A small workshop builds special vehicles to order, one customer at a time. A trial ground has asked it for a remote-controlled, drum-wheeled ground vehicle. The vehicle goes first over grass tracks where nobody should walk. It presses the surface with its drums and sends back a television picture. The operator stays out of reach and steers by radio.

The ground is wet grass, mud and ruts. The drums must be the first thing to touch it. On firm days the crew wants to add weight on site. If the radio fails, the vehicle must stop and hold itself. People beside it need a stop button within reach on either side. It travels on a road trailer and may be dragged home with a dead engine, by shackles that need a 40 mm eye at the front. The crew repairs it with ordinary tools. It is a middle-priced machine: sound work, nothing for show.

| Target | Limit |
|---|---|
| Yearly volume | 1 |
| Mass, no added weight | at most 2,600 kg |
| Length, width at any steering angle | at most 4,000 and 2,550 mm |
| Height without aerial | at most 1,550 mm |
| Speed on the level | at least 4 km/h |
| Slope on firm grass | 1 in 8 |
| Turning circle, outermost point | at most 16 m |
| Pressed track, driving straight on soft ground | at least 2.0 m wide, 75% of it covered |
| Weight added on site | at least 150 kg |
| Height difference, left to right, drums grounded | 150 mm |
| Clearance standing on level ground | at least 100 mm |
| Camera | 150° each way, 15° up, 40° down |
| Person on the platform's front outer part | 1,000 N |
| Running time | at least 2 h |
| Electrical supply | 24 V |

---

**1. What the ground asks of the drive**

I plan for 2,300 kg, or 22.6 kN. Taking rolling drag on grass as a tenth of the weight, a 1 in 8 slope needs 2.3 + 2.8 = 5.1 kN. At the 2,600 kg limit it is 5.7 kN. With drums 544 mm over their bars and two driven pairs, that is 5.7 × 0.272 / 2 = 0.78 kN m a pair. I provide 840 N m.

**2. Eight drums, staggered**

One full-width roller would bridge every rut. I use four pairs of 370 mm drums, with 140 mm between the two of a pair. The front pairs stand 565 mm from the middle and the rear pairs 670 mm, so the rear drums cover most of the front gaps. The track is 2,220 mm wide. It misses 250 mm in the middle and 35 mm on each side, so 86% is pressed.

The front drums drive and carry 26 crosswise cleats each. The rear drums run free and carry six rings each, which resist sideslip. Shells are 10 mm S235, rolled and welded. The front drums are closed and have gasketed hand holes. With the hole turned up, each takes about 48 L of water. That weight sits below the springs.

**3. Steer the rear, don't skid**

Skid steering at 2,600 kg must drag both axles sideways: 0.5 × 25.5 kN × 1.29 m = 16 kN m, or about 15 kN a side. The drive gives 840 / 0.272 = 3.1 kN a side. So the rear frame turns 25° each way on a kingpin 2,580 mm behind the front axle.

- A 63/35 ram works on a 200 mm lever. Pulling at 80 bar it gives 2,155 mm² × 8 MPa = 17.2 kN. The lever is shortest at one end, about 177 mm, which leaves 3.0 kN m.
- That overcomes 3.2 kN against an outer rear drum, 925 mm out.
- Lock valves hold the angle. Shock reliefs at 140 bar let the axle give way.
- The 80 mm kingpin turns in two 30216 bearings. With the rear beam on its stop, a side force of 5.5 kN at the ground, 715 mm below, bends it with 3.9 kN m: 78 MPa in S355. The whole rear load, about 10.6 kN, on one pair adds 7.1 kN m: 220 MPa together, below the yield of 295 MPa in thick bar.
- The bearing housing is bolted in, so no welding heat reaches its bores.

**4. Spring the front, rock the rear**

If both ends rocked, nothing would hold the body upright. The front pairs therefore hang on separate sprung arms, and the rear beam rocks 8° each way on a 60 mm pin.

Trailing arms would carry the chassis over unpressed ground, so the 560 mm arms lead. The price is that drive pull squats the nose and reverse pull lifts it. Each front pair also rocks 10° on its arm, which allows about 83 mm of height between neighbouring drums.

The body's lean sets that angle. With one side 150 mm higher, it leans 7.6° with its front springs (sin 7.6° = 150 / 1,130). They resist further lean with 2 × 174 × (565 / 526)² = 400 N m a degree. The body's weight, taken as 10 kN at 0.3 m above the roll axis, adds 52 N m a degree, so the lean grows to 7.6 × 400 / 348 = 8.7°. About the sloping arms, 8° of rock would level out only 7.5°; 10° levels out 9.4°. At full bump and full rock, the inner drum's cover bolts pass the nose beam by about 4 mm. Welding can use that up, so the nose beams must move inward before release.

Nested coil springs and a coil-over damper carry each arm, with rubber buffers at +25° and −10°. With an arm on its bump buffer, springs and buffer together put an estimated 8 kN m through the shaft. That gives 190 MPa in a plain 60 mm shaft, before its keyways. S355 yields in shear near 200 MPa, so shaft and trunnion are quenched and tempered 42CrMo4; fatigue at the keyways is still to be worked out.

**5. Fit the drive between two drums**

A 215 mm motor does not fit in the 140 mm gap. It sits up the arm, 353 mm from the axle, where its body clears the cleats by 23 mm at the forward end of its adjustment. A 12B-2 duplex chain of 13 to 39 teeth runs in oil and turns 300 N m into 900, less losses. Chain pull is 840 / 0.118 = 7.1 kN.

The case is only 146 mm in outer radius, which leaves 126 mm below it. The live axle runs in two 30214 bearings behind double-lip seals. The seals run on replaceable collars.

**6. Engine and oil, not batteries**

Two hours at rated pull is about 17 kWh at the drums, or 560 kg of lead-acid cells at 30 Wh/kg before losses. An 18 kW petrol twin drives a variable pump instead. Both 160 cm³ motors at 145 rpm need 46 L/min; at 140 bar that is 10.7 kW. Fed in parallel, they share the flow in a turn.

**7. A frame that one welder can build**

The body is 50 × 4 square tube in S235. Two 90 × 50 × 4 spines in S355 reach back past the kingpin. The 5 mm deck has 65 mm folded skirts. A person at the deck's edge, 317 mm outside the frame, bends the front skirt with 317 N m: 90 MPa if it works alone.

An 8 mm belly plate carries engine, tanks and batteries. Hoops on the front bays serve as hand holds, and wing screws take a cover for each bay. A rod guard keeps branches off the camera and lifts out of eleven sockets. The left side has a three-tube rack.

**8. Sight and a safe stop**

The camera pans 170° each way and tilts +20° to −45° on self-locking worm motors. A 1 kg lens fitting on the hood's rim, 140 mm from the tilt axis, needs about 2 N m if its centre lies 60 mm further out; the motor gives 15.

Three stop buttons, the selector and the radio watchdog share one 24 V chain. Breaking it stops the engine and sets the spring-applied brakes.

**Making it, at one a year**

- Tubes and bars are sawn. Plates are laser or plasma cut, folded where needed, and welded.
- Pins, hubs, housings and axles are turned. Pivot and keyed bores in weldments are finished after welding.
- The four front pivot seats are milled in line in the welded front frame.
- The steering oil pot and its lid are sand cast in A356, with flanges and sight boss in one piece. Patterns for one set are dear; a welded pot would be the cheaper fallback.
- Bought: engine, pumps, motors, ram, valves, chains, bearings, seals, dampers, batteries, radio and camera.

**Hoses and cables**

- Four hoses reach each drive motor in a free bow, so the arm can swing and rock.
- Drive and steering hoses are rated for 250 bar.
- Camera cables lie loose for a turn and a quarter round the tripod head, and wind up as it pans.

**Assembly and service**

1. Weld the front frame and mill its pivot seats, then weld on the rest of the chassis.
2. Bolt up the spring units, fit the dampers, then slide in the complete chain cases with their drums.
3. Bolt in the kingpin housing. Raise the yoke from below, then fit ram, beam and rear drums.
4. Bolt on the belly plate. Lower in tanks and engine, then fit the valve shelf.
5. Mount power pack, camera and radio. Drop in the guard and run the hoses.

Chain slack is taken up by sliding the motor plate. Greased pivots have nipples. For recovery, a bypass and a hand pump free the drums.

**Check against the brief**

The changes called for below and in section 4 are not yet in the model; the rear pairs, for one, still sit on fixed axles.

| Target | Verdict |
|---|---|
| Volume | met: one-off processes, apart from the two castings |
| Mass | met by estimate, 2,300 kg; to be weighed |
| Length | met: 3,600 mm at full lock with the arms level |
| Width | met: 2,290 mm, rack included |
| Height | met: 1,392 mm at the guard bows |
| Speed | met: 48 rpm × π × 0.544 m = 82 m/min, or 4.9 km/h |
| Slope | torque met: 0.74 kN m a pair with water in, of 0.84; grip to be tested, with about 12 kN on the driven drums: 5.1 kN asks for at least 0.43. If they slip, fill them |
| Turning circle | met: 14.4 m |
| Pressed track | met: 2,220 mm, 86% |
| Added weight | met: about 190 kg |
| Side difference | met for each pair: 186 mm at the rear, 240 mm of front rise; missed for single drums, since one of each rear pair lifts on a level ledge. At 150 mm the beam leans 6.4° (sin 6.4° = 150 / 1,340); before release, each rear pair must be made to rock at least that far, clear of the beam and its legs. The pivot and stops between the drums are still to be worked out, and so is a beam that clears them: at 6.4° the inner drum's top would reach 591 mm, and the beam's underside lies at 575 mm. The front pairs stay flat: the body leans about 8.7°, and their rock levels out 9.4° |
| Standing clearance | met: 126 mm at the chain cases |
| Camera angles | met: 170° each way, 20° up, 45° down |
| Person on platform | met: 90 MPa at the edge, of 235 |
| Running time | to be tested; about 3 h from 20 L at 12 kW |
| 24 V; 40 mm eye | met: two 12 V batteries in series; 40 mm hole in 25 mm plate |
| Road trailer | fits by size; lashing not shown: the deck's hooks are 6 mm wire, so rated eyes must be added to the frame |
| Drums touch first | met ahead, 83 mm in front of the towing eye; missed at the rack, which can reach the ground and must rise, see below |
| Ordinary tools | met for bolts, chain and motors; missed for the axle bearings, whose spacers are ground to fit: the preload depends on the case too, so a spare chain case with its axle ready set must be supplied |
| Radio-loss stop; stop buttons | provided, with a button at each rear corner and one at the deck's left front; to be tested. On 1 in 8 each brake must hold about 140 N m at its motor; its rating is still to be got. Buttons missed beside the front drums, 2,150 mm from the nearest on the left and 3,060 mm on the right: each front bay needs one |
| Cost | not costed |

Weak spots that stay open:

- Rated pull squats the arms about 7°, which leaves about 115 mm under the rack. At about 21° of bump on both arms the rack touches level ground; its lowest parts must rise by more than 30 mm to clear at 25°.
- Reversing or braking above about half the rated torque lifts the nose onto the rebound buffers. At rated torque each takes at most 1.43 kN m / 0.13 m = 11 kN, of 15; handling is to be tested.
- The two drums of a rear pair share a fixed axle, so a stone under one lifts the other. This is not settled until the pairs rock.

design.py (build123d, millimetres) builds the pieces and their assembly, and ends with product, the parts list, where each made piece names the folder of its shop programs. Its other words: bodies: what moves as one, the first standing still; joins: how the copies of a body hold; joints: a tree, each at 0 in the pose drawn; stops: copies that meet at the end of a range; loops: pins that close a linkage; couples: gears, screws, belts and cables; rolls: how it runs on the floor; springs: their two ends; cables: drawn only; order: each copy with the way it comes from, and how far; show: about six seconds of the product at work; along: threaded on before the wire is fixed; yearly: how many are made in a year; spec: the ratings, loads, sizes and flows of such a product; drives: what moves each axis; tools: tool points with their payload. Part 1 of 6:

FILE: design.py
"""Remote-controlled drum-wheeled ground vehicle: x across, the cleated drums at the front (-y), z up."""
import math
from functools import cache

from build123d import *


X, Y, Z = Vector(1, 0, 0), Vector(0, 1, 0), Vector(0, 0, 1)
SIDES = (-1, 1)  # left, right
UP = (Align.CENTER, Align.CENTER, Align.MIN)


def sin(degrees):
    return math.sin(math.radians(degrees))


def cos(degrees):
    return math.cos(math.radians(degrees))


def tan(degrees):
    return math.tan(math.radians(degrees))


def circle_of(count, diameter, first=0, centre=(0, 0)):
    """Evenly spaced points on a pitch circle."""
    turns = [first + 360 * k / count for k in range(count)]
    return [(centre[0] + diameter / 2 * cos(a), centre[1] + diameter / 2 * sin(a)) for a in turns]


def corners(x, y):
    return [(-x, -y), (x, -y), (x, y), (-x, y)]


# Shop allowances
SLIP = 0.3  # on the diameter of a hole that a piece is welded into
LOOSE = 0.5  # on the diameter of a socket or fork
RUN = 0.1  # off a shaft that turns in a bronze bush
EASY = 0.04  # off a shaft that a hub slides on
TIGHT = 0.08  # on a bush that is pressed in, and on its bore, which closes as much
N7 = 0.01  # off the radius of a seat for a large ball bearing; half of it for a small one
G7 = 0.02  # on the diameter of a seat in which a ball bearing floats
R7 = 0.04  # off the radius of a seat for a taper roller bearing's cup
CLEAR = {3: 3.4, 4: 4.5, 5: 5.5, 6: 6.6, 8: 9, 10: 11, 12: 13.5, 16: 17.5, 20: 22}  # clearance holes
COARSE = {3: 0.5, 4: 0.7, 5: 0.8, 6: 1, 8: 1.25, 10: 1.5, 12: 1.75, 16: 2, 20: 2.5}  # pitches
EDGE_BREAK = 0.4  # ground off the cut edges that a hand meets, where a piece is too large to tumble; the edges are drawn square
GASKET_T, SQUEEZE = 2, 0.3  # rubber
PAPER = 0.4  # gasket paper, drawn without the tenth that its bolts squeeze it by
LOCK_WASHERS = {10: (10.2, 18.1, 2.2), 12: (12.2, 21.1, 2.5), 20: (20.2, 33.6, 4)}  # DIN 127 B

# Drums
SHELL_D, SHELL_T, DRUM_W, DISC_T, DRUM_GAP = 520, 10, 370, 10, 140
DISC_D = SHELL_D - 2 * SHELL_T - SLIP
BAR_W, BAR_H = 35, 12  # cleats and ring ribs
CLEATS, CLEAT_L, RIBS, RIB_PITCH = 26, 360, 6, 66
AXLE_Z = SHELL_D / 2 + BAR_H
PAIR_X = 565
COVER_D, COVER_T, COVER_AT, HAND_HOLE = 160, 6, 150, 110
COVER_HOLES = circle_of(6, 135, 30)
COVER_TURN = (26, -36)  # from the top toward the rear, left and right pair
SHAFT_D = 60  # drum seats, rear axles and all pivots
HUB_D, HUB_L, HUB_PROUD = 90, 130, 2
CORE_D, CORE_WALL = 80, 4
CORE_L = DRUM_W + HUB_PROUD - HUB_L
GRASS_D, GRASS_T, GRASS_H = 205, 3, 24
KEY = (18, 11, 70, 7)  # DIN 6885 A: width, height, length, depth in the shaft
KEY_TOP = SHAFT_D / 2 + 4.4
WASHER_D, WASHER_T, END_THREAD, END_TAP = 70, 10, 20, 36

# Chain cases: u runs from the drum axle to the swing shaft, w along the axle
ARM, ARM_TILT = 560, 20
SWING, ROCK = (-10, 25), 10
CASE_IN, CASE_T, BAND_R, BAND_T, BAND_TAPER, BAND_RUN = 25, 14, 131, 15, 12, 430
CASE_OUT = CASE_IN + CASE_T  # lid and carriers seat metal to metal on machined faces, with jointing compound
PITCH, LINKS, WHEEL_TEETH, PINION_TEETH = 19.05, 64, 39, 13  # ISO 606 12B-2
ROLLER_D, ROW, TOOTH_W, LINK_H, CHAIN_W = 12.07, 9.73, 10.8, 16.1, 39
WHEEL_R, PINION_R = (PITCH / 2 / sin(180 / n) for n in (WHEEL_TEETH, PINION_TEETH))
MOTOR_U, PINION_HUB = 353, 56
CHAIN_LEAN = math.degrees(math.asin((WHEEL_R - PINION_R) / MOTOR_U))
CHAIN_RUN = MOTOR_U * cos(CHAIN_LEAN) / PITCH  # in pitches
MOTOR_PILOT, MOTOR_SHAFT, MOTOR_FLANGE, MOTOR_L = 82.55, 32, 15, 215  # SAE A
MOTOR_HOLES, MOTOR_SEAT = circle_of(4, 106.4, 45), 82.6
MOTOR_KEY = (10, 8, 36, 5)
MOTOR_PLATE, TAKE_UP, SLOT_AT, SHAFT_WAY, WASHER_12 = (192, 110, 15), (-2, 10), (71, 30), 44, 2.5  # the motor slides back to take up 1.6 % of chain wear
TAKE_UP_L, TAKE_UP_MID = TAKE_UP[1] - TAKE_UP[0], MOTOR_U + sum(TAKE_UP) / 2
PLATE_BOLTS = [(TAKE_UP_MID + u, y) for u, y in corners(*SLOT_AT)]
PLATE_W = CASE_OUT + PAPER + MOTOR_PLATE[2]
MOTOR_W = PLATE_W + PAPER  # the motor's flange
AXLE_BEARING = (70, 125, 26.25, 24, 21)  # 30214: bore, outside, width, cone, cup; back to back, their load centres lie 109 apart
AXLE_JOURNAL, AXLE_SEAL = AXLE_BEARING[0] + 0.02, (100, 130, 12)  # m5
WHEEL_SEAT, WHEEL_HALF, WHEEL_KEY = 80, 22, (22, 14, 40, 9)
HUB_W = DRUM_GAP / 2 - HUB_PROUD
AXLE_HALF, JOURNAL_END = HUB_W + HUB_L - 2, HUB_W - 1  # each end bolt clamps hub, collar, cone and spacer
CUP_W, WHEEL_SPACER_D = 29, 86
CONE_BACK = CUP_W + AXLE_BEARING[2]
CONE_W = CONE_BACK - AXLE_BEARING[3]
CARRIER_PILOT, CARRIER_D, CARRIER_FLANGE, CARRIER_NOSE, CARRIER_END = 144, 190, 12, 140, 67
CARRIER_HOLES = circle_of(6, 166, 30)
TONGUE_U, TONGUE_R, COLLAR_U, COLLAR_D, TRUNNION_BAR, SCALLOP_R, RUN_OUT = 408, 10.5, 462, 90, 110, 54, 10
BOSS_D, BOSS_L = 100, 140
BUSH_D, BUSH_L, BUSH_FLANGE, BUSH_LIP = 70, 55, 84, 5
BOSS_HALF = BOSS_L / 2 + BUSH_LIP
SHOULDER_R = 2  # where trunnion and swing shaft meet their collars; the mouth of a bush is chamfered to clear it
END_PLAY, ROCK_PLAY = 0.2, 0.5  # of the swing shaft, set as its blocks are bolted; of the trunnion, where boss, bushes and paint may take 0.4
DRAIN_TURN = 108  # the drain lies lowest and the breather across from it; the level plug, at the nose, keeps the oil 50 below the axle
ROCK_FORK_U, ROCK_FORK_T, ROCK_LUG_T, ROCK_REACH = COLLAR_U + 1, 20, 25, 105  # stops for 2.3 kN m
GREASE_WAY = 5


def on_band(run, side):
    """A point on the middle of the band, so far along one of its straights."""
    r = BAND_R + BAND_T / 2
    return r * sin(BAND_TAPER) + run * cos(BAND_TAPER), side * (r * cos(BAND_TAPER) - run * sin(BAND_TAPER))


def tongue_half(u):
    return (BAND_R - u * sin(BAND_TAPER)) / cos(BAND_TAPER)


BAND_HOLES = [*circle_of(10, 2 * BAND_R + BAND_T, 90)[:6], *(on_band(run, s) for s in SIDES for run in range(55, 396, 85))]
BAND_DOWELS, DOWEL_L = [*circle_of(5, 2 * BAND_R + BAND_T)[2:4], *(on_band(97, s) for s in SIDES)], 24  # round the bearing, which puts 21 kN on the lid
DOWEL_D, BAND_DOWEL, LID_DOWEL = 8.01, 7.98, 8.03  # m6, tight in the band and free in the lid
PLUG_WAYS = [*(Vector(cos(DRAIN_TURN), s * sin(DRAIN_TURN)) for s in SIDES), -X]
TONGUE_HOLE = (435, 0)

# Chassis
HALF, TUBE, WALL, TUBE_R = 495, 50, 4, 6
INNER = 155  # inner face of each front bay
FRAME_X = (HALF - TUBE / 2, INNER + TUBE / 2)  # outer and inner frame
FRONT_Y, KNEE_Y, TAIL_Y, DECK_Y = 320, 815, 1950, 2215
BELLY_Z, BELLY_T, TOP_Z = 220, 8, 765
FLOOR_Z = BELLY_Z + BELLY_T
SLOPE, KNEE_Z, APRON_Z = 14, 755, 340
POST_Y = (950, 1275, 1625, TAIL_Y - TUBE / 2)
CROSS_Y = (KNEE_Y + TUBE / 2, 1335)
CROSS_L = 2 * (HALF - TUBE)
POST_WEB, RAIL_CAP_T = (285, 8), 4
BAY_W = HALF - INNER - 2 * TUBE
APRON_T, APRON_TOP, LIP_T, LIP_OUT = 8, 576, 12, 40
HOOP_D, HOOP_AT, HOOP_LEG, HOOP_LEAN, HOOP_R = 12, (285, 666), 85, 42, 20
CATCH_Y, CATCH_T, CATCH_H, WING_L = 540, 10, 20, 60  # the wing screws take a cover for each bay
GLACIS_T, GLACIS_L, GLACIS_DOWN = 5, 500, 12
NOSE_Z, NOSE_W, NOSE_H, NOSE_X, NOSE_ANGLE, NOSE_Y = 565, 40, 80, 108, 12, -70
HITCH, EYE_FLANGE_T, HITCH_BOLTS = (110, 100, 15), 12, [(x, y - 10) for x, y in corners(36, 24)]
NOSE_MIDDLE_L, NOSE_CHEEK_L = 317, 88
EYE_T, EYE_D, EYE_HOLE, EYE_OUT, LATCH_D, LATCH_L = 25, 84, 40, 50, 34, 96
SIDE_T, BULKHEAD_T, BULKHEAD_Y = 6, 8, TAIL_Y
CABLE_WAYS, CABLE_WAY_D, EARTH_AT, EARTH_LUG_T = [(s * 300, 728) for s in SIDES], 50, (-250, 400), 2.5
RAIL_BUSH_D, RAIL_BUSH_HOLE, RAIL_BUSH_TAP = 20, 20.25, 22  # solid seats for screws in the tubes
SPINE_H, SPINE_X, SPINE_FROM, SPINE_TO = 90, 105, 1925, 3048
DECK_Z, DECK_T, DECK_R, DECK_HALF, DECK_L, SKIRT = 800, 5, 6, 812, 845, 65
SPINE_Z = DECK_Z - DECK_T - SPINE_H / 2
SKIRT_GAP = SPINE_X + TUBE / 2 + 5  # each side of the middle, where the spines pass the front skirt
HOSE_CLIP, HOSE_CLIPS, HOSE_CLIP_PITCH = (30, 42, 33), ((-255, 2330), (-140, 2330)), 26  # DIN 3015, for a 14 hose
HOSE_CLIP_BOLTS = [(x, y + s * HOSE_CLIP_PITCH / 2) for x, y in HOSE_CLIPS for s in SIDES]
HOOK_D, HOOK_R, HOOK_LEG, HOOK_Y, HOOK_X = 6, 12, 14, (2340, 2540, 2740, 2940), (610, 740)
FLAP_Y, FLAP_Z, FLAP_L, FLAP_H, FLAP_T = 1675, 520, 350, 305, 10
STRAP_Y, STRAP_W, STRAP_L, STRAP_T, STRAP_HOLES = (1665, 1830), 30, 150, 12, (15, 55)
RACK_D, RACK_WALL, RACK_L, RACK_R, RACK_SWEEP, RACK_TIP, STILE_D, STILE_WALL = 27, 2.5, 690, 54, 30, 40, 30, 4
RACK_Z = (622, 416, 185)  # three level tubes sweep forward round the drum; their open tips point ahead
STILE_AT, STILE_L = Vector(-HALF - STILE_D / 2, KNEE_Y + TUBE_R, RACK_Z[2] - STILE_D + 10), 555
RACK_POSTS, RAIL_L, RACK_CAP_T = ((640, 173, 451), (315, 390, 234)), 480, 3  # how far along the tubes, foot, length
BELLY_BOLTS = [(s * FRAME_X[0], y) for s in SIDES for y in (1110, 1450, 1780)]


def slope_z(y):
    """The top of the sloping rails."""
    return KNEE_Z - (KNEE_Y - y) * tan(SLOPE)


# Front suspension
ALONG = Y * cos(ARM_TILT) + Z * sin(ARM_TILT)
PIVOT = Z * AXLE_Z + ALONG * ARM
BLOCK_W, BLOCK_H, BLOCK_L, BLOCK_FOOT, BLOCK_BOLT, SPOT_D, SPOT_DEPTH = 60, 68, 180, 30, 70, 34, 1
BLOCK_X = (HALF - BLOCK_W / 2, INNER + BLOCK_W / 2)
SHELF_T, SHELF_W, BLOCK_SEAT = 30, 115, 2  # the four blocks' seats are milled in line; their shoulders take the traction
SHELF_UP = BLOCK_H - BLOCK_SEAT
SHELF_Z = PIVOT.Z + SHELF_UP
SADDLE_D, SADDLE_LAND = 80, 33
SWING_COLLAR, SWING_END = PAIR_X - HALF - BUSH_LIP, PAIR_X - INNER + BUSH_LIP + END_PLAY
LEVER_HUB_X, LEVER_HUB_L, RING_D = (HALF + INNER) / 2, HALF - INNER - 2 * BLOCK_W - 2, 120
LEVER_LAND = 140  # the length that fits the shaft
LEVER_KEY, SWING_KEY_W = (*KEY[:2], 180, KEY[3]), PAIR_X - LEVER_HUB_X
BUFFER_D, BUFFER_H, BUFFER_STUD, BUFFER_X, BUFFER_AT, ROCKER_T, PAD_D, PAD_T = 75, 25, 28, 240, 130, 20, 80, 12
BUFFER_GIVE = 5  # its squeeze at the end of a range, under 15 kN on its whole face
ROCKER_HALF = SHELF_UP - BUFFER_H + BUFFER_GIVE - PAD_T
STRUT_X, LEVER_T, PIN_D, PIN_HEAD, PIN_RIM = 352, 10, 25, 5, 9
STRUT_EYE_D, STRUT_EYE_L = 46, 76
FORK = STRUT_EYE_L / 2 + 0.5
PIN_GRIP = 2 * (FORK + LEVER_T) + LOOSE
LEVER_TIP = PIVOT - Y * 170 + Z * 180
ANCHOR, BRIDGE_Y, BRIDGE_Z = Vector(0, 712, 752), 765, 737
STRUT_L = (ANCHOR - LEVER_TIP).length
CAN_D, CAN_WALL, SLEEVE_D, SLEEVE_WALL, CAN_L, CAP_T = 80, 2, 75, 2, 200, 6
SEAT = STRUT_EYE_D / 2 + CAP_T
OUTER_COIL, INNER_COIL = (69, 9, 17, 365), (48.5, 6.5, 24.5, 365)  # outside, wire, coils, free length
# A coil-over stands in the bay under each can. Together they give 1.06 kN m at rest, 174 N m more a degree, and 6 kN m at full bump.
# The rated pull, 464 below the pivot, adds 1.43 kN m and takes 7 of the 25 degrees
DAMPER_KNEE, DAMPER_TOP, DAMPER_SEAT, SHROUD_D, SHROUD_L = Vector(55, 167), PIVOT + Y * 185 + Z * 170, 36, 150, 188
DAMPER_FOOT = ANCHOR + Vector(0, CROSS_Y[0] - BRIDGE_Y, FLOOR_Z + TUBE / 2 - BRIDGE_Z)
DAMPER_L = (DAMPER_TOP - DAMPER_FOOT).length
DAMPER_BODY, DAMPER_STROKE, PISTON_T = 225, 160, 14  # the swing uses 137, and leaves 11 at each end

# Rear frame, in its own bearings: x across, y to the rear from the kingpin
KING_Y, STEER_POSE, STEER, REAR_ROCK, REAR_X = 2580, -12, 25, 8, 670
KING_BEARING = (80, 140, 28.25, 26, 22)  # 30216
KING_SEAL, KING_NUT = (110, 140, 12), (80, 105, 15)  # KM16
HOUSING_D, HOUSING_Z, HOUSING_TOP, KING_SHOULDER, KING_UPPER, KING_TOP = 160, 698, 912, 715, 860, 906
KING_SEAT_D, KING_SEAT_T, SPIGOT_D, KING_FLANGE, KING_BOLTS, KING_NIPPLE_Z = 240, 28, 156, (216, 16), circle_of(8, 190, 22.5), 850  # the housing is bolted in: no weld comes near its seats
KING_SEAT_Z = DECK_Z - DECK_T + KING_SEAT_T
KING_SLIDE, KING_LAND = 79.98, 28  # g6 above the lower cone's land, so that the nut can set the upper one
KING_CAP_T, KING_CAP_HOLES, SENSOR_HOLES = 6, circle_of(4, 150, 45), circle_of(2, 72)
SENSOR_SLOT = (4, 6, 14, 6)  # as a keyway: the sensor's blade drops into it
YOKE_Z, YOKE_T, YOKE_HALF, ROCK_Z, ROCKING_HEAD, ROCKING_DOWEL = 672, 20, 70, 520, 100, 40
CHEEK_Y = BOSS_HALF + 0.5
TILLER, TILLER_TURN = 200, -42
TILLER_AT = (TILLER * cos(TILLER_TURN), TILLER * sin(TILLER_TURN))
RAM_PIN, RAM_CLOSED, RAM_STROKE, RAM_EYE_W, LUG_T, LUG_R = 30, 440, 170, 35, 15, 33  # the ends of its stroke are the steering's stops
RAM_ROOM = (62, 112 + RAM_STROKE)  # where the piston runs
RAM_Z = YOKE_Z - 1 - RAM_EYE_W / 2
RAM_FOOT = Vector(*TILLER_AT) + Vector(sin(TILLER_TURN), -cos(TILLER_TURN)) * (RAM_CLOSED + RAM_STROKE / 2) + Y * KING_Y + Z * RAM_Z
RAM_GRIP, ANCHOR_GRIP = (top + RAM_EYE_W + 2 + LUG_T + 0.5 for top in (YOKE_T, LUG_T))
RAM_BEAM, RAM_BEAM_WALL, RAM_GUSSET_T = 70, 6, 10  # with its gussets it leads the ram's 44 kN, at the shock reliefs' 140 bar, into the spines
BEAM_W, BEAM_H, BEAM_WALL, BEAM_L, BEAM_Z, LEG_T = 100, 80, 6, 1450, 615, 10
WEB_Z = AXLE_Z + BOSS_D / 2 + 10
STOP_X, STOP_BAR, STOP_BOLT = 150, (80, 30), 22
STOP_SEATS = [Rot(0, s * REAR_ROCK, 0) * Pos(s * STOP_X, 0, BEAM_Z - BEAM_H / 2 - ROCK_Z - BUFFER_H + BUFFER_GIVE) for s in SIDES]  # square to the beam at the end of its range
REAR_BEARING, REAR_HUB_D, REAR_INSET = (60, 110, 22), 130, 40  # 6212-2RS
REAR_SEATS = (REAR_INSET, DRUM_W - REAR_INSET - REAR_BEARING[2])
REAR_AXLE_HALF = DRUM_GAP / 2 + DRUM_W - REAR_INSET - 2
SPACER, SPACER_FIT = (73, 62), 60.2
STAY, STAY_WALL, STAY_LEAN = 40, 3, 32
STEP_Z, STEP_W, STEP_T, STEP_IN, STEP_OUT, STEP_TIP, STEP_BEND, STEP_R = 205, 50, 12, 250, 150, 60, 60, 20
STEP_Y = -BEAM_W / 2 - LEG_T - (BEAM_Z - STEP_Z) * tan(STAY_LEAN)
TOE_T = 6

# Guard
GUARD_X, GUARD_Y, GUARD_Z, ROD_D, INNER_POST_X = 788, (2240, 3036), 1320, 14, 473
GUARD_POST_L = GUARD_Z - ROD_D / 2 - DECK_Z
SOCKET_D, SOCKET_L = 28, 50
SIDE_POST_X = HALF + SOCKET_D / 2
LOW_BAR, LOW_POST_L, MID_Y, SLANT_D, SLANT_WALL = Vector(SIDE_POST_X, 490, 808), 256, 1345, 20, 2
SLANT_X = SIDE_POST_X - (ROD_D + SLANT_D) / 2
SLANT = Vector(0, GUARD_Y[0] - LOW_BAR.Y, GUARD_Z - LOW_BAR.Z)
MID_Z = LOW_BAR.Z + SLANT.Z * (MID_Y - LOW_BAR.Y) / SLANT.Y
BOW_D, BOW_TURN, BOW_END, BOW_X = 10, 28, 20, 26
BOW_LIFT = (ROD_D + BOW_D) / 2 + 0.1
BOW_FRONT = Vector(INNER_POST_X - 32, GUARD_Y[0] - BOW_LIFT * sin(16), GUARD_Z + BOW_LIFT * cos(16))
BOW_REAR = Vector(BOW_X, GUARD_Y[1] + BOW_LIFT * sin(16), BOW_FRONT.Z)
BOW_SPAN = (BOW_REAR - BOW_FRONT).length
BOW_R = BOW_SPAN / 2 / sin(BOW_TURN / 2)

# Engine bay
TANK_X, TANK_Y, TANK_W, TANK_L, TANK_T, TANK_R, TANK_END = 325, 1110, 230, 330, 2, 6, 4
TANK_H = (535, 270)  # oil 40 L, fuel 20 L
TANK_BOLTS, TANK_PORTS, NECK_AT, NECK_D, NECK_L = corners(90, 180), ((-60, 110), (60, 110)), (0, -80), 50, 20
FILLER, PORT_BOSS_D, PORT_BOSS_L = 36, 32, 16  # M36 x 1.5
OIL_PORTS, DRAIN_BOSS_D = (*TANK_PORTS, (0, 50)), 40  # suction, return and the motors' leakage
FILLER_PIPE = (TANK_H[0] - TANK_H[1], 45, 2.5)  # petrol is filled, and vents, above the bay
BELLY_WAYS = {50: [(s * TANK_X, TANK_Y) for s in SIDES], 80: [(0, 1715)], 20: [(0, TANK_Y), *[(s * 410, y) for s in SIDES for y in (890, 1905)]]}  # tank drains, sump plug, rain and spills
SHIELD_AT, SHIELD, SHIELD_T, SHIELD_R = (237, 1340), (200, 160, 440), 4, 6  # round the silencer's riser: across, to the rear, and height
SIDE_SHIELD = (POST_Y[1] - POST_Y[0] + TUBE - 2 * TUBE_R, 265, 2)  # between the tail pipe and the fuel tank
BATTERY, BATTERY_Y, TRAY_RIM, TRAY_T, CLAMP_T = (260, 175, 190), 1110, 25, 8, 8
TIE_Y, TIE_L = BATTERY[1] + TRAY_RIM / 2, 210
ENGINE_AT, ENGINE_FEET, MOUNT_H, BEARER_T = Vector(0, 1530, 450), [(s * 185, y) for s in SIDES for y in (30, 335)], 50, 8
MOUNT_PLATE, MOUNT_TAP = 2.5, 12
PUMP_HOLES, CARB_AT, TAIL_AT = circle_of(2, 146), Vector(110, 90, 200), Vector(400, -120, 140)  # SAE B
SILENCER = Vector(330, -150, -130)
CLEANER_D, CLEANER_L, CLEANER_LEAN, INTAKE_D = 118, 260, 34, 45
CLEANER_FOOT, CLEANER_WAY = Vector(-48, 0, 98), Vector(-cos(CLEANER_LEAN), 0, sin(CLEANER_LEAN))  # above the carburettor's mouth
CLEANER_BOSS = CLEANER_FOOT + CLEANER_WAY * 130 - Y * 64
ENGINE_BOSS, CLEANER_STAY_T = Vector(CARB_AT.X + CLEANER_BOSS.X, CARB_AT.Y, 140), 6
TAIL_D, TAIL_WALL, TAIL_R, TAIL_X, TAIL_MOUTH, SLEEVE_L = 32, 1.5, 64, 545, (640, 400), 40
NOZZLE_D, NOZZLE_WALL, NOZZLE_L = 38, 2.9, 18
LAGGING_T, LAGGING = 4, ((470, 360), (850, 490))  # ahead of the stay and behind it: where it begins, length
COOLER_AT, COOLER_FEET = (-385, 1495), ((0, -120), (0, 120))
TRAY_Y, TRAY_HALF, TRAY_PLATE = sum(CROSS_Y) / 2, 195, 8
TRAY_BOLTS = corners(170, (CROSS_Y[1] - CROSS_Y[0]) / 2)
VALVE_AT, VALVE_HOLES, VALVE_H = (30, -70), corners(85, 45), 32
FILTER_AT, CONTACTOR_AT, MASTER_AT, HANGER_HOLES = (-110, 130), (110, 130), (-135, -45), circle_of(2, 60)
TRAY_SLOT = (0, 60)

# Steering power pack
PACK_AT, PEDESTAL_W, PEDESTAL_L, PEDESTAL_H, PEDESTAL_T, PEDESTAL_R, PEDESTAL_FOOT = (-15, 2850), 260, 250, 155, 5, 6, 45
PEDESTAL_BOLTS, STEER_VALVE_HOLES = corners(156, 100), ((-30, 85), (30, 85))
POT_H, POT_D, POT_WAIST, POT_FOOT, POT_RIM, POT_FLANGE, POT_WALL = 175, 230, 170, 236, 294, 12, 8
POT_FOOT_HOLES, POT_LID_HOLES = circle_of(4, 206, 45), circle_of(6, 264, 30)
PORT_Z, PORT_D, PORT_X, PORT_FLANGE, PORT_HOLES = 104, 96, 215, 136, circle_of(4, 114, 45)
SIGHT_D, SIGHT_OUT, SIGHT_Z = 50, 128, 107
POT_RIB_D, POT_RIB_Z = 22, 86
PUMP_DIP, SUCTION_AT, SUCTION_TAP = 85, Vector(130, 84), 12  # the strainer lies in the middle of the pot's floor, 87 under the oil
DOME_D, DOME_H, DOME_TOP, LID_T = 190, 42, 70, 10

# Camera
PAN_AT, TRIPOD_D, TRIPOD_T, TRIPOD_BOLTS = (260, 2470), 310, 8, circle_of(3, 270, 30)
LEG_D, LEG_WALL, LEG_LEAN, LEG_TOP = 20, 2, 33, 28
APEX_D, APEX_BORE, APEX_Z, APEX_L = 84, 28, 950, 45
COLUMN_D, COLUMN_COLLAR, PAN_BEARING, TILT_BEARING = 25, 32, (25, 47, 12), (12, 28, 8)  # 6005, 6001
GEAR_H, GEAR_SHAFT, GEAR_OUT, GEAR_PCD = 54, 14, 24, 100
CROSS_PIN, CROSS_PIN_AT, COLUMN_FOOT = 5, 19.5, 24
GEAR_HOLES = circle_of(3, GEAR_PCD, 60)
COLUMN_Z = DECK_Z + TRIPOD_T + GEAR_H + 2
CAMERA_Z, FORK_DOWN, FORK_W, FORK_T, FORK_R, FORK_L = 1134, 120, 138, 8, 12, 70
PAN, TILT = 170, (-45, 20)
BARREL_D, BARREL_BORE, BARREL_L, BARREL_END, BARREL_HOLES = 130, 100, 164, 8, circle_of(4, 115, 45)
BARREL_RINGS, RING_W, RING_DEPTH, PIN_SPOT, PIN_FACE, TILT_KNOB, TILT_SHANK = (-60, -30, 30, 60), 8, 3, 16, 18, 30, 10
TILT_PIN_X = FORK_W / 2 + FORK_T - CROSS_PIN_AT
HOOD_D, HOOD_L, WINDOW_D, WINDOW_T, TV_HOLES, TV_GLAND = 94, 50, 74, 4, circle_of(2, 50), (0, -36)

# Radio and controls
BOX_AT, BOX_W, BOX_L, BOX_H, BOX_T, BOX_R, BOX_LID, ISOLATOR_H = (-580, 2610), 270, 400, 45, 2, 3, 3, 15
FOAM_T, FOAM, ISOLATOR_STUD = 6, 4, 18  # the lid's gasket, free and fitted
PILLAR, PILLAR_H, BOX_PILLARS = 16, BOX_H - BOX_T + FOAM, corners(BOX_W / 2 - 14, BOX_L / 2 - 14)
BOX_GLANDS, GLAND_Z = range(-136, 153, 36), 25
BOARD, BOARD_AT, BOARD_HOLES, STANDOFF_D, STANDOFF_H = (170, 200, 2), (-10, -75), [*corners(79, 94), (79, -43), (79, 35), (-20, 94), (-79, 0)], 4.2, 8
PLUGS = {"desk": (76, -61), "supply": (76, -26), "engine": (76, 7), "pan": (76, 47), "tilt": (76, 75), "valve": (48, 91), "sensor": (18, 91), "video": (-4, 91), "receiver": (-47, 91)}
RADIO_AT, RADIO_HOLES = ((-55, 115), (45, 115)), circle_of(2, 120, 90)
MAST_AT, MAST_W, MAST_WALL, MAST_L, MAST_TOP, WHIP_OUT, WHIP_L = (525, 2698), 70, 3, 150, 6, 54, 1050
CONDUIT_D, CONDUIT_WALL, CONDUIT_Z, CONDUIT_FROM, CONDUIT_STAY, CONDUIT_HOLE, COAX_HOLE = 16, 1.5, 915, -385, -165, 16.25, 10
DESK_X, DESK_W, DESK_T, DESK_R, DESK_TOP, DESK_FLAT, DESK_SLOPE, DESK_FACE, DESK_LIP = -612, 170, 3, 3, 848, 28, 50, 108, 30
PANEL_Y, PANEL_Z, PANEL_T, BUTTON_X, BUTTON_Z, SELECTOR_HOLES = DECK_Y - 65, 667, 6, 40, 700, circle_of(2, 48)
REAR_STOP_X, SKIRT_MID, BUTTON_HOLE, DECK_WAY_Y, DECK_WAY_D = 760, DECK_Z - 38, 22.5, 2960, 11  # a stop at each rear corner, reached from beside the drums


# ---------------------------------------------------------------- features that many pieces share

def at(origin, z=Z, x=None):
    """The place whose z and x point so."""
    z = Vector(z).normalized()
    return Plane(Vector(origin), x_dir=x or (X if abs(z.X) < 0.9 else Y), z_dir=z).location


def half_section(*points):
    """The sketch of a turned piece from its corners (radius, z); a third number chamfers that corner."""
    outline = []
    for before, point, after in zip(points[-1:] + points[:-1], points, points[1:] + points[:1]):
        here = Vector(point[:2])
        ways = [(Vector(other[:2]) - here).normalized() * point[2] for other in (before, after)] if len(point) > 2 else [Vector()]
        outline += [tuple(here + way)[:2] for way in ways]
    with BuildSketch(Plane.XZ) as section:
        Polygon(*outline, align=None)
    return section.sketch


def outline(*points):
    """A flat outline from its corners; a third number rounds that corner."""
    turn = sum(a[0] * b[1] - a[1] * b[0] for a, b in zip(points, points[1:] + points[:1]))
    with BuildSketch() as flat:
        Polygon(*[p[:2] for p in (points if turn > 0 else points[::-1])], align=None)
        for x, y, radius in (p for p in points if len(p) > 2):
            fillet(flat.vertices().sort_by_distance((x, y, 0))[0], radius)
    return flat.sketch


def link(r1, r2, length):
    """Two circles, so far apart along x, and their tangents."""
    a = math.degrees(math.asin((r1 - r2) / length))
    top = [(r1 * sin(a), r1 * cos(a)), (length + r2 * sin(a), r2 * cos(a))]
    low = [(x, -y) for x, y in top]
    with BuildSketch() as flat:
        with BuildLine():
            ThreePointArc(top[0], (-r1, 0), low[0])
            Line(*low)
            ThreePointArc(low[1], (length + r2, 0), top[1])
            Line(top[1], top[0])
        make_face()
    return flat.sketch


def lug(centre, radius, *root):
    """A round end about centre, joined by tangents to the first and last of the root's corners, which run clockwise."""
    c, touch = Vector(centre), []
    for corner, way in ((Vector(root[-1][:2]), -1), (Vector(root[0][:2]), 1)):
        touch.append(c + (corner - c).normalized().rotate(Axis.Z, way * math.degrees(math.acos(radius / (corner - c).length))) * radius)
    with BuildSketch() as flat:
        with BuildLine():
            flank = Polyline(touch[1], *root, touch[0])
            TangentArc(*touch, tangent=flank % 1)
        make_face()
    return flat.sketch


def drill(diameter, points, depth=None):
    """Holes along z: through, or so deep under each point or place."""
    with Locations(*points):
        if depth is None:
            Hole(diameter / 2)
        else:
            with Locations((0, 0, -depth)):
                Cylinder(diameter / 2, depth, align=UP, mode=Mode.SUBTRACT)


def tap(thread, points, depth):
    """Blind threads: the core hole runs three pitches deeper."""
    drill(thread, points, depth)
    drill(core_hole(thread), points, depth + 3 * COARSE[thread])


def core_hole(thread):
    return round(thread - COARSE[thread] + 0.001, 1)


def rod(diameter, length, place=Location(), mode=Mode.ADD):
    """A cylinder that stands on a place."""
    with Locations(place):
        Cylinder(diameter / 2, length, align=UP, mode=mode)


def block(size, foot=(0, 0, 0), mode=Mode.ADD):
    """A box that stands on a point or place."""
    with Locations(foot):
        Box(*size, align=UP, mode=mode)


def key_seat(key, diameter, z, side=1):
    """The floor of a parallel key's seat, on the +x or -x side of a shaft."""
    return at((side * (diameter / 2 - key[3]), 0, z), side * X, Z)


def keyway(key, diameter, z, side=1):
    extrude(key_seat(key, diameter, z, side) * key_outline(key), amount=key[1], mode=Mode.SUBTRACT)


def key_outline(key):
    with BuildSketch() as flat:
        SlotOverall(key[2], key[0])
    return flat.sketch


def sawn(length, w, h=None, wall=None, start=Z, end=Z):
    """A length of stock along z: round (w) or square (w x h), solid or hollow. start, end: the normals of its cuts."""
    with BuildPart() as stock:
        with BuildSketch(Plane.XY.offset(-2 * w)):
            if h is None:
                Circle(w / 2)
                if wall:
                    Circle(w / 2 - wall, mode=Mode.SUBTRACT)
            elif wall:
                RectangleRounded(w, h, wall + 2)
                RectangleRounded(w - 2 * wall, h - 2 * wall, 2, mode=Mode.SUBTRACT)
            else:
                Rectangle(w, h)
        extrude(amount=length + 4 * w)
        split(bisect_by=Plane((0, 0, 0), z_dir=start), keep=Keep.TOP)
        split(bisect_by=Plane((0, 0, length), z_dir=end), keep=Keep.BOTTOM)
    return stock.part


def bent(diameter, wall, radius, *run):
    """Rod or tube that starts along +x and bends toward +y: straight, angle, straight, ..."""
    with BuildPart() as stock:
        with BuildLine() as path:
            last = Line((0, 0), (run[0], 0))
            for angle, straight in zip(run[1::2], run[2::2]):
                last = JernArc(last @ 1, last % 1, radius, angle)
                last = Line(last @ 1, last @ 1 + (last % 1) * straight)
        with BuildSketch(Plane.YZ):
            Circle(diameter / 2)
            if wall:
                Circle(diameter / 2 - wall, mode=Mode.SUBTRACT)
        sweep(path=path.wire())
    return stock.part


def folded(thickness, radius, *points):
    """The section of a folded strip, from the corners of its middle line."""
    with BuildLine() as middle:
        FilletPolyline(*points, radius=radius + thickness / 2)
    with BuildSketch() as section:
        add(Face(strip_edge(middle.wire(), thickness)))
    return section.sketch


def strip_edge(middle, thickness):
    """Both faces and both ends of a strip about its middle line."""
    edges = middle.order_edges()
    beside = lambda edge, u, s: edge @ u + (edge % u).rotate(Axis.Z, 90) * (s * thickness / 2)
    faces = [Edge.make_line(beside(e, 0, s), beside(e, 1, s)) if e.geom_type == GeomType.LINE else Edge.make_three_point_arc(*(beside(e, u, s) for u in (0, 0.5, 1))) for e in edges for s in SIDES]
    return Wire(faces + [Edge.make_line(beside(e, u, -1), beside(e, u, 1)) for e, u in ((edges[0], 0), (edges[-1], 1))])


def flange(thickness, radius, height, edge, out, length):
    """A flange that folds up (+z) from the point of a base's edge, with its bend."""
    with BuildSketch(Plane(edge, x_dir=out, z_dir=Vector(out).cross(Z))) as section:
        with Locations((0, radius + thickness)):
            Circle(radius + thickness)
            Circle(radius, mode=Mode.SUBTRACT)
        Rectangle(radius + thickness, radius + thickness, align=Align.MIN, mode=Mode.INTERSECT)
        with Locations((radius, radius + thickness)):
            Rectangle(thickness, height - radius - thickness, align=Align.MIN)
    extrude(section.sketch, amount=length / 2, both=True)


# ---------------------------------------------------------------- drums

def make_drum_shell():
    with BuildPart() as shell:
        rod(SHELL_D, DRUM_W)
        Hole(SHELL_D / 2 - SHELL_T)
    return shell.part


def drum_disc(hole):
    with BuildPart() as disc:
        rod(DISC_D, DISC_T)
        Hole((hole + SLIP) / 2)
    return disc.part


def make_outer_disc():
    with BuildPart() as disc:
        add(drum_disc(CORE_D))
        drill(HAND_HOLE, [(COVER_AT, 0)])
        drill(8, [(COVER_AT + x, y) for x, y in COVER_HOLES])
    return disc.part


def make_inner_disc():
    return drum_disc(HUB_D)


def make_rear_disc():
    return drum_disc(REAR_HUB_D)


def make_cleat():
    return sawn(CLEAT_L, BAR_H, BAR_W)


def make_ring_rib():
    with BuildPart() as rib:
        rod(SHELL_D + 2 * BAR_H, BAR_W)
        Hole(SHELL_D / 2)
    return rib.part


def make_drum_cover():
    with BuildPart() as cover:
        rod(COVER_D, COVER_T)
        drill(CLEAR[8], COVER_HOLES)
    return cover.part


def ring_gasket(outside, inside, thickness, screw, holes):
    with BuildPart() as gasket:
        rod(outside, thickness)
        Hole(inside / 2)
        drill(CLEAR[screw], holes)
    return gasket.part


def make_cover_gasket():
    return ring_gasket(COVER_D, HAND_HOLE, GASKET_T, 8, COVER_HOLES)


def keyed_hub(length, *mouth, keys=(1,)):
    """mouth: the corners of the bore at its far end."""
    with BuildPart() as hub:
        revolve(half_section((SHAFT_D / 2, 0, 0.5), (HUB_D / 2, 0, 1), (HUB_D / 2, length, 1), *mouth))
        for s in keys:
            block((KEY_TOP, KEY[0], length), (s * KEY_TOP / 2, 0, 0), Mode.SUBTRACT)
    return hub.part


def make_drum_hub():
    return keyed_hub(HUB_L, (SHAFT_D / 2, HUB_L, 0.5))


def make_core_tube():
    return sawn(CORE_L, CORE_D, wall=CORE_WALL)


def make_grass_guard():
    with BuildPart() as ring:
        rod(GRASS_D, GRASS_H)
        Hole(GRASS_D / 2 - GRASS_T)
    return ring.part


def make_rear_hub():
    seat, width = REAR_BEARING[1] / 2 - N7, REAR_BEARING[2]
    end = [(seat - 5, REAR_INSET + width), (seat, REAR_INSET + width), (seat, REAR_INSET), (seat + 1, REAR_INSET - 2), (seat + 1, 0, 0.5), (REAR_HUB_D / 2, 0, 1)]
    with BuildPart() as hub:
        revolve(half_section(*end, *[(r, DRUM_W - z, *edge) for r, z, *edge in end[::-1]]))
    return hub.part


def make_end_washer():
    with BuildPart() as washer:
        rod(WASHER_D, WASHER_T)
        Hole(CLEAR[END_THREAD] / 2)
    return washer.part


# ---------------------------------------------------------------- chain cases

def case_outline(radius):
    """A line round the drum axle with two straights that close toward the trunnion."""
    start = (radius * sin(BAND_TAPER), radius * cos(BAND_TAPER))
    end = (start[0] + BAND_RUN * cos(BAND_TAPER), start[1] - BAND_RUN * sin(BAND_TAPER))
    return start, end, (end[0], -end[1]), (start[0], -start[1])


def case_plate():
    edge = case_outline(BAND_R + BAND_T)
    with BuildPart() as plate:
        with BuildSketch():
            with BuildLine():
                Polyline(*edge)
                ThreePointArc(edge[3], (-BAND_R - BAND_T, 0), edge[0])
            make_face()
        extrude(amount=CASE_T)
        Hole(CARRIER_PILOT / 2)
        drill(10, CARRIER_HOLES)
    return plate.part


def make_case_back():
    with BuildPart() as back:
        add(case_plate())
        with BuildSketch():
            with Locations((TAKE_UP_MID, 0)):
                SlotCenterToCenter(TAKE_UP_L, SHAFT_WAY)
        extrude(amount=CASE_T, mode=Mode.SUBTRACT)
        drill(12, PLATE_BOLTS)
        drill(CLEAR[8], BAND_DOWELS)  # for the drift that drives the dowels out
    return back.part


def make_motor_plate():
    """About the motor's axis. It carries the motor, and four bolts through its slots clamp it where the chain is tight."""
    with BuildPart() as plate:
        with BuildSketch():
            RectangleRounded(*MOTOR_PLATE[:2], 12)
            with Locations(*corners(*SLOT_AT)):
                SlotCenterToCenter(TAKE_UP_L, CLEAR[12], mode=Mode.SUBTRACT)
        extrude(amount=MOTOR_PLATE[2])
        Hole(MOTOR_SEAT / 2)
        drill(12, MOTOR_HOLES)
    return plate.part


def make_case_lid():
    with BuildPart() as lid:
        add(case_plate())
        drill(CLEAR[8], [*BAND_HOLES, TONGUE_HOLE])
        drill(LID_DOWEL, BAND_DOWELS)
    return lid.part


def band_face():
    inside, outside = case_outline(BAND_R), case_outline(BAND_R + BAND_T)
    with BuildSketch() as face:
        with BuildLine():
            Polyline(inside[0], inside[1], outside[1], outside[0])
            ThreePointArc(outside[0], (-BAND_R - BAND_T, 0), outside[3])
            Polyline(outside[3], outside[2], inside[2], inside[3])
            ThreePointArc(inside[3], (-BAND_R, 0), inside[0])
        make_face()
    return face.sketch


def make_case_band():
    with BuildPart() as band:
        extrude(band_face(), amount=CASE_IN, both=True)
        tap(8, [at((x, y, -CASE_IN), -Z) for x, y in BAND_HOLES], 16)
        drill(BAND_DOWEL, BAND_DOWELS)
        drill(16, [at(out * (BAND_R + BAND_T), out, Z) for out in PLUG_WAYS], 2 * BAND_T)  # M16 x 1.5
    return band.part


def make_plate_gasket():
    """It stays on the case; about the middle of the motor's travel."""
    with BuildPart() as gasket:
        with BuildSketch():
            RectangleRounded(MOTOR_PLATE[0] - TAKE_UP_L, MOTOR_PLATE[1] - 2, 12)
            SlotCenterToCenter(TAKE_UP_L, SHAFT_WAY + LOOSE, mode=Mode.SUBTRACT)
        extrude(amount=PAPER)
        drill(CLEAR[12], corners(*SLOT_AT))
    return gasket.part


def make_motor_gasket():
    with BuildPart() as gasket:
        with BuildSketch():
            RectangleRounded(100, 100, 12)
        extrude(amount=PAPER)
        Hole((MOTOR_PILOT + LOOSE) / 2)
        drill(CLEAR[12], MOTOR_HOLES)
    return gasket.part


def trunnion_blank():
    shoulder, end, journal = ARM - BOSS_HALF, ARM + BOSS_HALF + ROCK_PLAY, (SHAFT_D - RUN) / 2
    with BuildPart() as blank:
        revolve(half_section((0, TONGUE_U), (TRUNNION_BAR / 2, TONGUE_U), (TRUNNION_BAR / 2, COLLAR_U - 22), (COLLAR_D / 2, COLLAR_U - 10), (COLLAR_D / 2, shoulder, 1), (journal, shoulder), (journal, end, 1), (0, end)))
        fillet(blank.edges().sort_by_distance((0, journal, shoulder))[0], SHOULDER_R)
        tap(END_THREAD, [(0, 0, end)], END_TAP)
    return blank.part


def make_trunnion():
    """Along z, which is u: the tongue that closes the case, a collar, and the journal."""
    tip = TONGUE_U - 1
    with BuildPart() as trunnion:
        add(trunnion_blank())
        for s in SIDES:
            block((TRUNNION_BAR, TRUNNION_BAR, COLLAR_U - tip), (0, s * (CASE_IN + TRUNNION_BAR / 2), tip), Mode.SUBTRACT)
            flank = outline((s * tongue_half(tip), tip), (s * TRUNNION_BAR, tip), (s * TRUNNION_BAR, COLLAR_U), (s * tongue_half(COLLAR_U), COLLAR_U, TONGUE_R))
            extrude(Plane.XZ * flank, amount=CASE_IN, both=True, mode=Mode.SUBTRACT)
        drill(2 * SCALLOP_R, [at((0, CASE_IN, MOTOR_U + TAKE_UP[1]), Y)], 2 * CASE_IN)  # room for the chain, fully taken up
        drill(CLEAR[12], [at((y, CASE_IN, u), Y) for u, y in PLATE_BOLTS if u > TONGUE_U], RUN_OUT)  # under the motor plate's rear threads
        tap(8, [at((0, -CASE_IN, TONGUE_HOLE[0]), -Y)], 16)
    return trunnion.part


def make_rock_fork():
    """On the trunnion's collar; y points outward. Each flank lies flat on the rock lug at the end of the range."""
    ring = RING_D / 2
    prong = [Vector(ROCK_LUG_T / 2, y).rotate(Axis.Z, -ROCK) for y in (ring + 1, ROCK_REACH)]
    half = [(*tuple(prong[0])[:2], 3), (*tuple(prong[1])[:2], 4), (ring - 5, prong[1].Y - 5, 10), (ring + 8, ring - 10, 20), (ring * cos(10), -ring * sin(10))]
    with BuildPart() as fork:
        with BuildSketch():
            with BuildLine():
                ThreePointArc(half[-1], (0, -ring), (-half[-1][0], half[-1][1]))
                Line(half[-1], (-half[-1][0], half[-1][1]))
            make_face()
            add(outline(*half, *[(-x, *rest) for x, *rest in half[::-1]]))
            Circle((COLLAR_D + SLIP) / 2, mode=Mode.SUBTRACT)
        extrude(amount=ROCK_FORK_T, dir=Z)
    return fork.part


def make_bearing_carrier():
    """The cup goes in from outside, against the shoulder at the inner end."""
    cup, seal, face = AXLE_BEARING[1] / 2 - R7, AXLE_SEAL[1] / 2, CASE_OUT + CARRIER_FLANGE
    pilot, seal_floor, foot = (CARRIER_PILOT - 0.05) / 2, CARRIER_END - AXLE_SEAL[2], CASE_IN - 1
    with BuildPart() as carrier:
        revolve(half_section((cup - 6, foot), (pilot, foot, 1), (pilot, CASE_OUT), (CARRIER_D / 2, CASE_OUT), (CARRIER_D / 2, face, 1), (CARRIER_NOSE / 2, face),
                             (CARRIER_NOSE / 2, CARRIER_END, 1), (seal, CARRIER_END, 1), (seal, seal_floor), (cup, seal_floor, 0.5), (cup, CUP_W), (cup - 6, CUP_W)))
        drill(CLEAR[10], CARRIER_HOLES)
    return carrier.part


def axle_ring(outside, start, end):
    bore = (AXLE_JOURNAL + EASY) / 2
    with BuildPart() as ring:
        revolve(half_section((bore, start, 0.5), (outside / 2, start, 0.5), (outside / 2, end, 1), (bore, end, 0.5)))
    return ring.part


def make_wheel_spacer():
    """It is ground at assembly until the clamped bearings have 0.03 of preload."""
    return axle_ring(WHEEL_SPACER_D, WHEEL_HALF, CONE_W)


def make_seal_collar():
    """The seal runs on it; jointing compound closes its bore."""
    return axle_ring(AXLE_SEAL[0], CONE_BACK, HUB_W)


AXLE_KEY_W = HUB_W + HUB_L / 2


def make_live_axle():
    journal, seat = AXLE_JOURNAL / 2, (SHAFT_D - EASY) / 2
    end = [((WHEEL_SEAT - EASY) / 2, WHEEL_HALF, 0.5), (journal, WHEEL_HALF), (journal, JOURNAL_END, 1), (seat, JOURNAL_END), (seat, AXLE_HALF, 1), (0, AXLE_HALF)]
    with BuildPart() as axle:
        revolve(half_section(*[(r, -z, *edge) for r, z, *edge in end[::-1]], *end))
        for s in SIDES:
            keyway(WHEEL_KEY, WHEEL_SEAT, 0, s)
            keyway(KEY, SHAFT_D, s * AXLE_KEY_W)
            tap(END_THREAD, [at(Z * s * AXLE_HALF, Z * s)], END_TAP)
    return axle.part


# ---------------------------------------------------------------- front suspension

def make_pivot_boss():
    with BuildPart() as boss:
        revolve(half_section((BUSH_D / 2, -BOSS_L / 2, 1), (BOSS_D / 2, -BOSS_L / 2, 2), (BOSS_D / 2, BOSS_L / 2, 2), (BUSH_D / 2, BOSS_L / 2, 1)))
        drill(6, [at(X * BOSS_D / 2, X)], BOSS_D / 2)  # M6, for a grease nipple between the bushes
    return boss.part


def make_bush():
    """The flange stands on z = 0, the body goes in below it."""
    body, bore = (BUSH_D + TIGHT) / 2, (SHAFT_D + TIGHT) / 2
    with BuildPart() as bush:
        revolve(half_section((bore, -BUSH_L, 0.5), (body, -BUSH_L, 1), (body, 0), (BUSH_FLANGE / 2, 0), (BUSH_FLANGE / 2, BUSH_LIP, 0.5), (bore, BUSH_LIP, SHOULDER_R)))
        drill(GREASE_WAY, [at((body, 0, -BLOCK_W / 2), X)], body)
    return bush.part


def swing_shaft_blank():
    journal = (SHAFT_D - RUN) / 2
    with BuildPart() as blank:
        revolve(half_section((0, SADDLE_LAND), (SADDLE_D / 2, SADDLE_LAND), (SADDLE_D / 2, SWING_COLLAR, 1), (journal, SWING_COLLAR), (journal, SWING_END, 1), (0, SWING_END)))
        fillet(blank.edges().sort_by_distance((0, journal, SWING_COLLAR))[0], SHOULDER_R)
        tap(END_THREAD, [(0, 0, SWING_END)], END_TAP)
    return blank.part


def make_swing_shaft():
    """z runs inward from the axis of the pivot boss, which lies along x."""
    with BuildPart() as shaft:
        add(swing_shaft_blank())
        Cylinder(BOSS_D / 2, BOSS_L, rotation=(0, 90, 0), mode=Mode.SUBTRACT)
        for s in SIDES:
            keyway(LEVER_KEY, SHAFT_D, SWING_KEY_W, s)
    return shaft.part


def make_rock_lug():
    """x is u, y is w: it stands along the pivot boss, with its nose in the rock fork."""
    nose, heel, over, top = ROCK_FORK_U - 2, ARM - BOSS_L / 2 + 4, RING_D / 2 + 6, ROCK_REACH - 4
    with BuildPart() as plate:
        extrude(outline((nose, over, 4), (heel, over, 4), (heel, BOSS_D / 2), (ARM + 40, BOSS_D / 2), (ARM + 40, over, 8), (heel + 20, top, 20), (nose, top, 4)), amount=ROCK_LUG_T / 2, both=True)
    return plate.part


def make_pivot_block():
    r, under = BOSS_D / 2, BLOCK_H - BLOCK_FOOT
    with BuildPart() as bearing:
        with BuildSketch() as side:
            with BuildLine():
                Polyline((r, 0), (r, under), (BLOCK_L / 2, under), (BLOCK_L / 2, BLOCK_H), (-BLOCK_L / 2, BLOCK_H), (-BLOCK_L / 2, under), (-r, under), (-r, 0))
                ThreePointArc((-r, 0), (0, -r), (r, 0))
            make_face()
            fillet([v for v in side.vertices() if abs(abs(v.X) - r) < 0.1 and v.Y > 1], 10.5)
        extrude(amount=BLOCK_W / 2, both=True)
        Hole(BUSH_D / 2)
        chamfer(bearing.edges().filter_by(GeomType.CIRCLE).filter_by(lambda e: abs(e.radius - BUSH_D / 2) < 0.1), 1)
        drill(CLEAR[16], [at((s * BLOCK_BOLT, BLOCK_H, 0), Y) for s in SIDES])
        drill(SPOT_D, [at((s * BLOCK_BOLT, 0, 0), -Y) for s in SIDES], under + SPOT_DEPTH)  # spot faces for head and socket
        drill(6, [at(-Y * r, -Y)], r)  # M6, for a grease nipple
    return bearing.part


def make_lever_hub():
    relief = SHAFT_D / 2 + 1
    return keyed_hub(LEVER_HUB_L, (relief, LEVER_HUB_L, 0.5), (relief, LEVER_LAND + 1), (SHAFT_D / 2, LEVER_LAND), keys=SIDES)

def make_spring_lever():
    """x to the rear, y up: one arm to the can, and a swan neck over the main spring to the damper."""
    front, rear = (Vector((tip - PIVOT).Y, (tip - PIVOT).Z) for tip in (LEVER_TIP, DAMPER_TOP))
    hub, knee, eye = RING_D / 2, 38, STRUT_EYE_D / 2
    with BuildPart() as lever:
        with BuildSketch() as flat:
            for start, end, r1, r2 in ((Vector(), front, hub, eye), (Vector(), DAMPER_KNEE, hub, knee), (DAMPER_KNEE, rear, knee, eye)):
                with Locations(Location(start, (0, 0, math.degrees(math.atan2(end.Y - start.Y, end.X - start.X))))):
                    add(link(r1, r2, (end - start).length))
            fillet([flat.vertices().sort_by_distance(near)[0] for near in (Y * 1.3 * hub - X * 20, DAMPER_KNEE + Vector(knee, -knee))], 15)
        extrude(amount=LEVER_T, dir=Z)
        Hole((HUB_D + SLIP) / 2)
        drill(PIN_D, [front, rear])
    return lever.part


def make_stop_rocker():
    """x to the rear, y up: each arm's pad lies level on its squeezed buffer at the end of the range."""
    reach = BUFFER_AT + PAD_D / 2 + 8
    with BuildPart() as rocker:
        with BuildSketch():
            Circle(RING_D / 2)
            for turn in (SWING[0], 180 + SWING[1]):
                with Locations(Rot(0, 0, turn) * Pos(reach / 2, 0)):
                    RectangleRounded(reach, 2 * ROCKER_HALF, 8)
            Circle((HUB_D + SLIP) / 2, mode=Mode.SUBTRACT)
        extrude(amount=ROCKER_T)
    return rocker.part


def make_stop_pad():
    with BuildPart() as pad:
        rod(PAD_D, PAD_T)
    return pad.part


def make_spring_can():
    return sawn(CAN_L, CAN_D, wall=CAN_WALL)


def make_spring_sleeve():
    return sawn(CAN_L, SLEEVE_D, wall=SLEEVE_WALL)


def make_can_cap():
    with BuildPart() as cap:
        rod(CAN_D, CAP_T)
        drill(8, [(0, 10)])  # vent
    return cap.part


def make_sleeve_cap():
    with BuildPart() as cap:
        rod(SLEEVE_D, CAP_T)
        drill(8, [(0, 10)])  # drain
    return cap.part


def make_strut_eye():
    with BuildPart() as eye:
        revolve(half_section((PIN_D / 2, -STRUT_EYE_L / 2, 0.5), (STRUT_EYE_D / 2, -STRUT_EYE_L / 2, 1), (STRUT_EYE_D / 2, STRUT_EYE_L / 2, 1), (PIN_D / 2, STRUT_EYE_L / 2, 0.5)))
    return eye.part


def coil(outside, wire, *_):
    with BuildPart() as spring:
        rod(outside, STRUT_L - 2 * SEAT)
        Hole(outside / 2 - wire)
    return spring.part


def make_outer_spring():
    return coil(*OUTER_COIL)


def make_inner_spring():
    return coil(*INNER_COIL)


CLIPS = {25: (23.9, 1.2, 1.3), 30: (28.6, 1.5, 1.6)}  # DIN 471: groove, ring, groove's width


def headed_pin(diameter, grip):
    """The head stands on z = 0; a circlip's groove begins at the grip's end."""
    r, head, (groove, _, slot) = (diameter - 0.1) / 2, (diameter + PIN_RIM) / 2, CLIPS[diameter]
    with BuildPart() as pin:
        revolve(half_section((0, -grip - slot - 4), (r, -grip - slot - 4, 1), (r, -grip - slot), (groove / 2, -grip - slot), (groove / 2, -grip), (r, -grip), (r, 0), (head, 0), (head, PIN_HEAD, 1), (0, PIN_HEAD)))
    return pin.part


def make_strut_pin():
    return headed_pin(PIN_D, PIN_GRIP)


def make_anchor_lug():
    back, low = BRIDGE_Y - TUBE / 2 - ANCHOR.Y, BRIDGE_Z - TUBE / 2 + TUBE_R - ANCHOR.Z
    with BuildPart() as anchor:
        extrude(lug((0, 0), STRUT_EYE_D / 2 - 1, (back, low + TUBE - TUBE_R), (back, low)), amount=LEVER_T, dir=Z)
        Hole(PIN_D / 2)
    return anchor.part
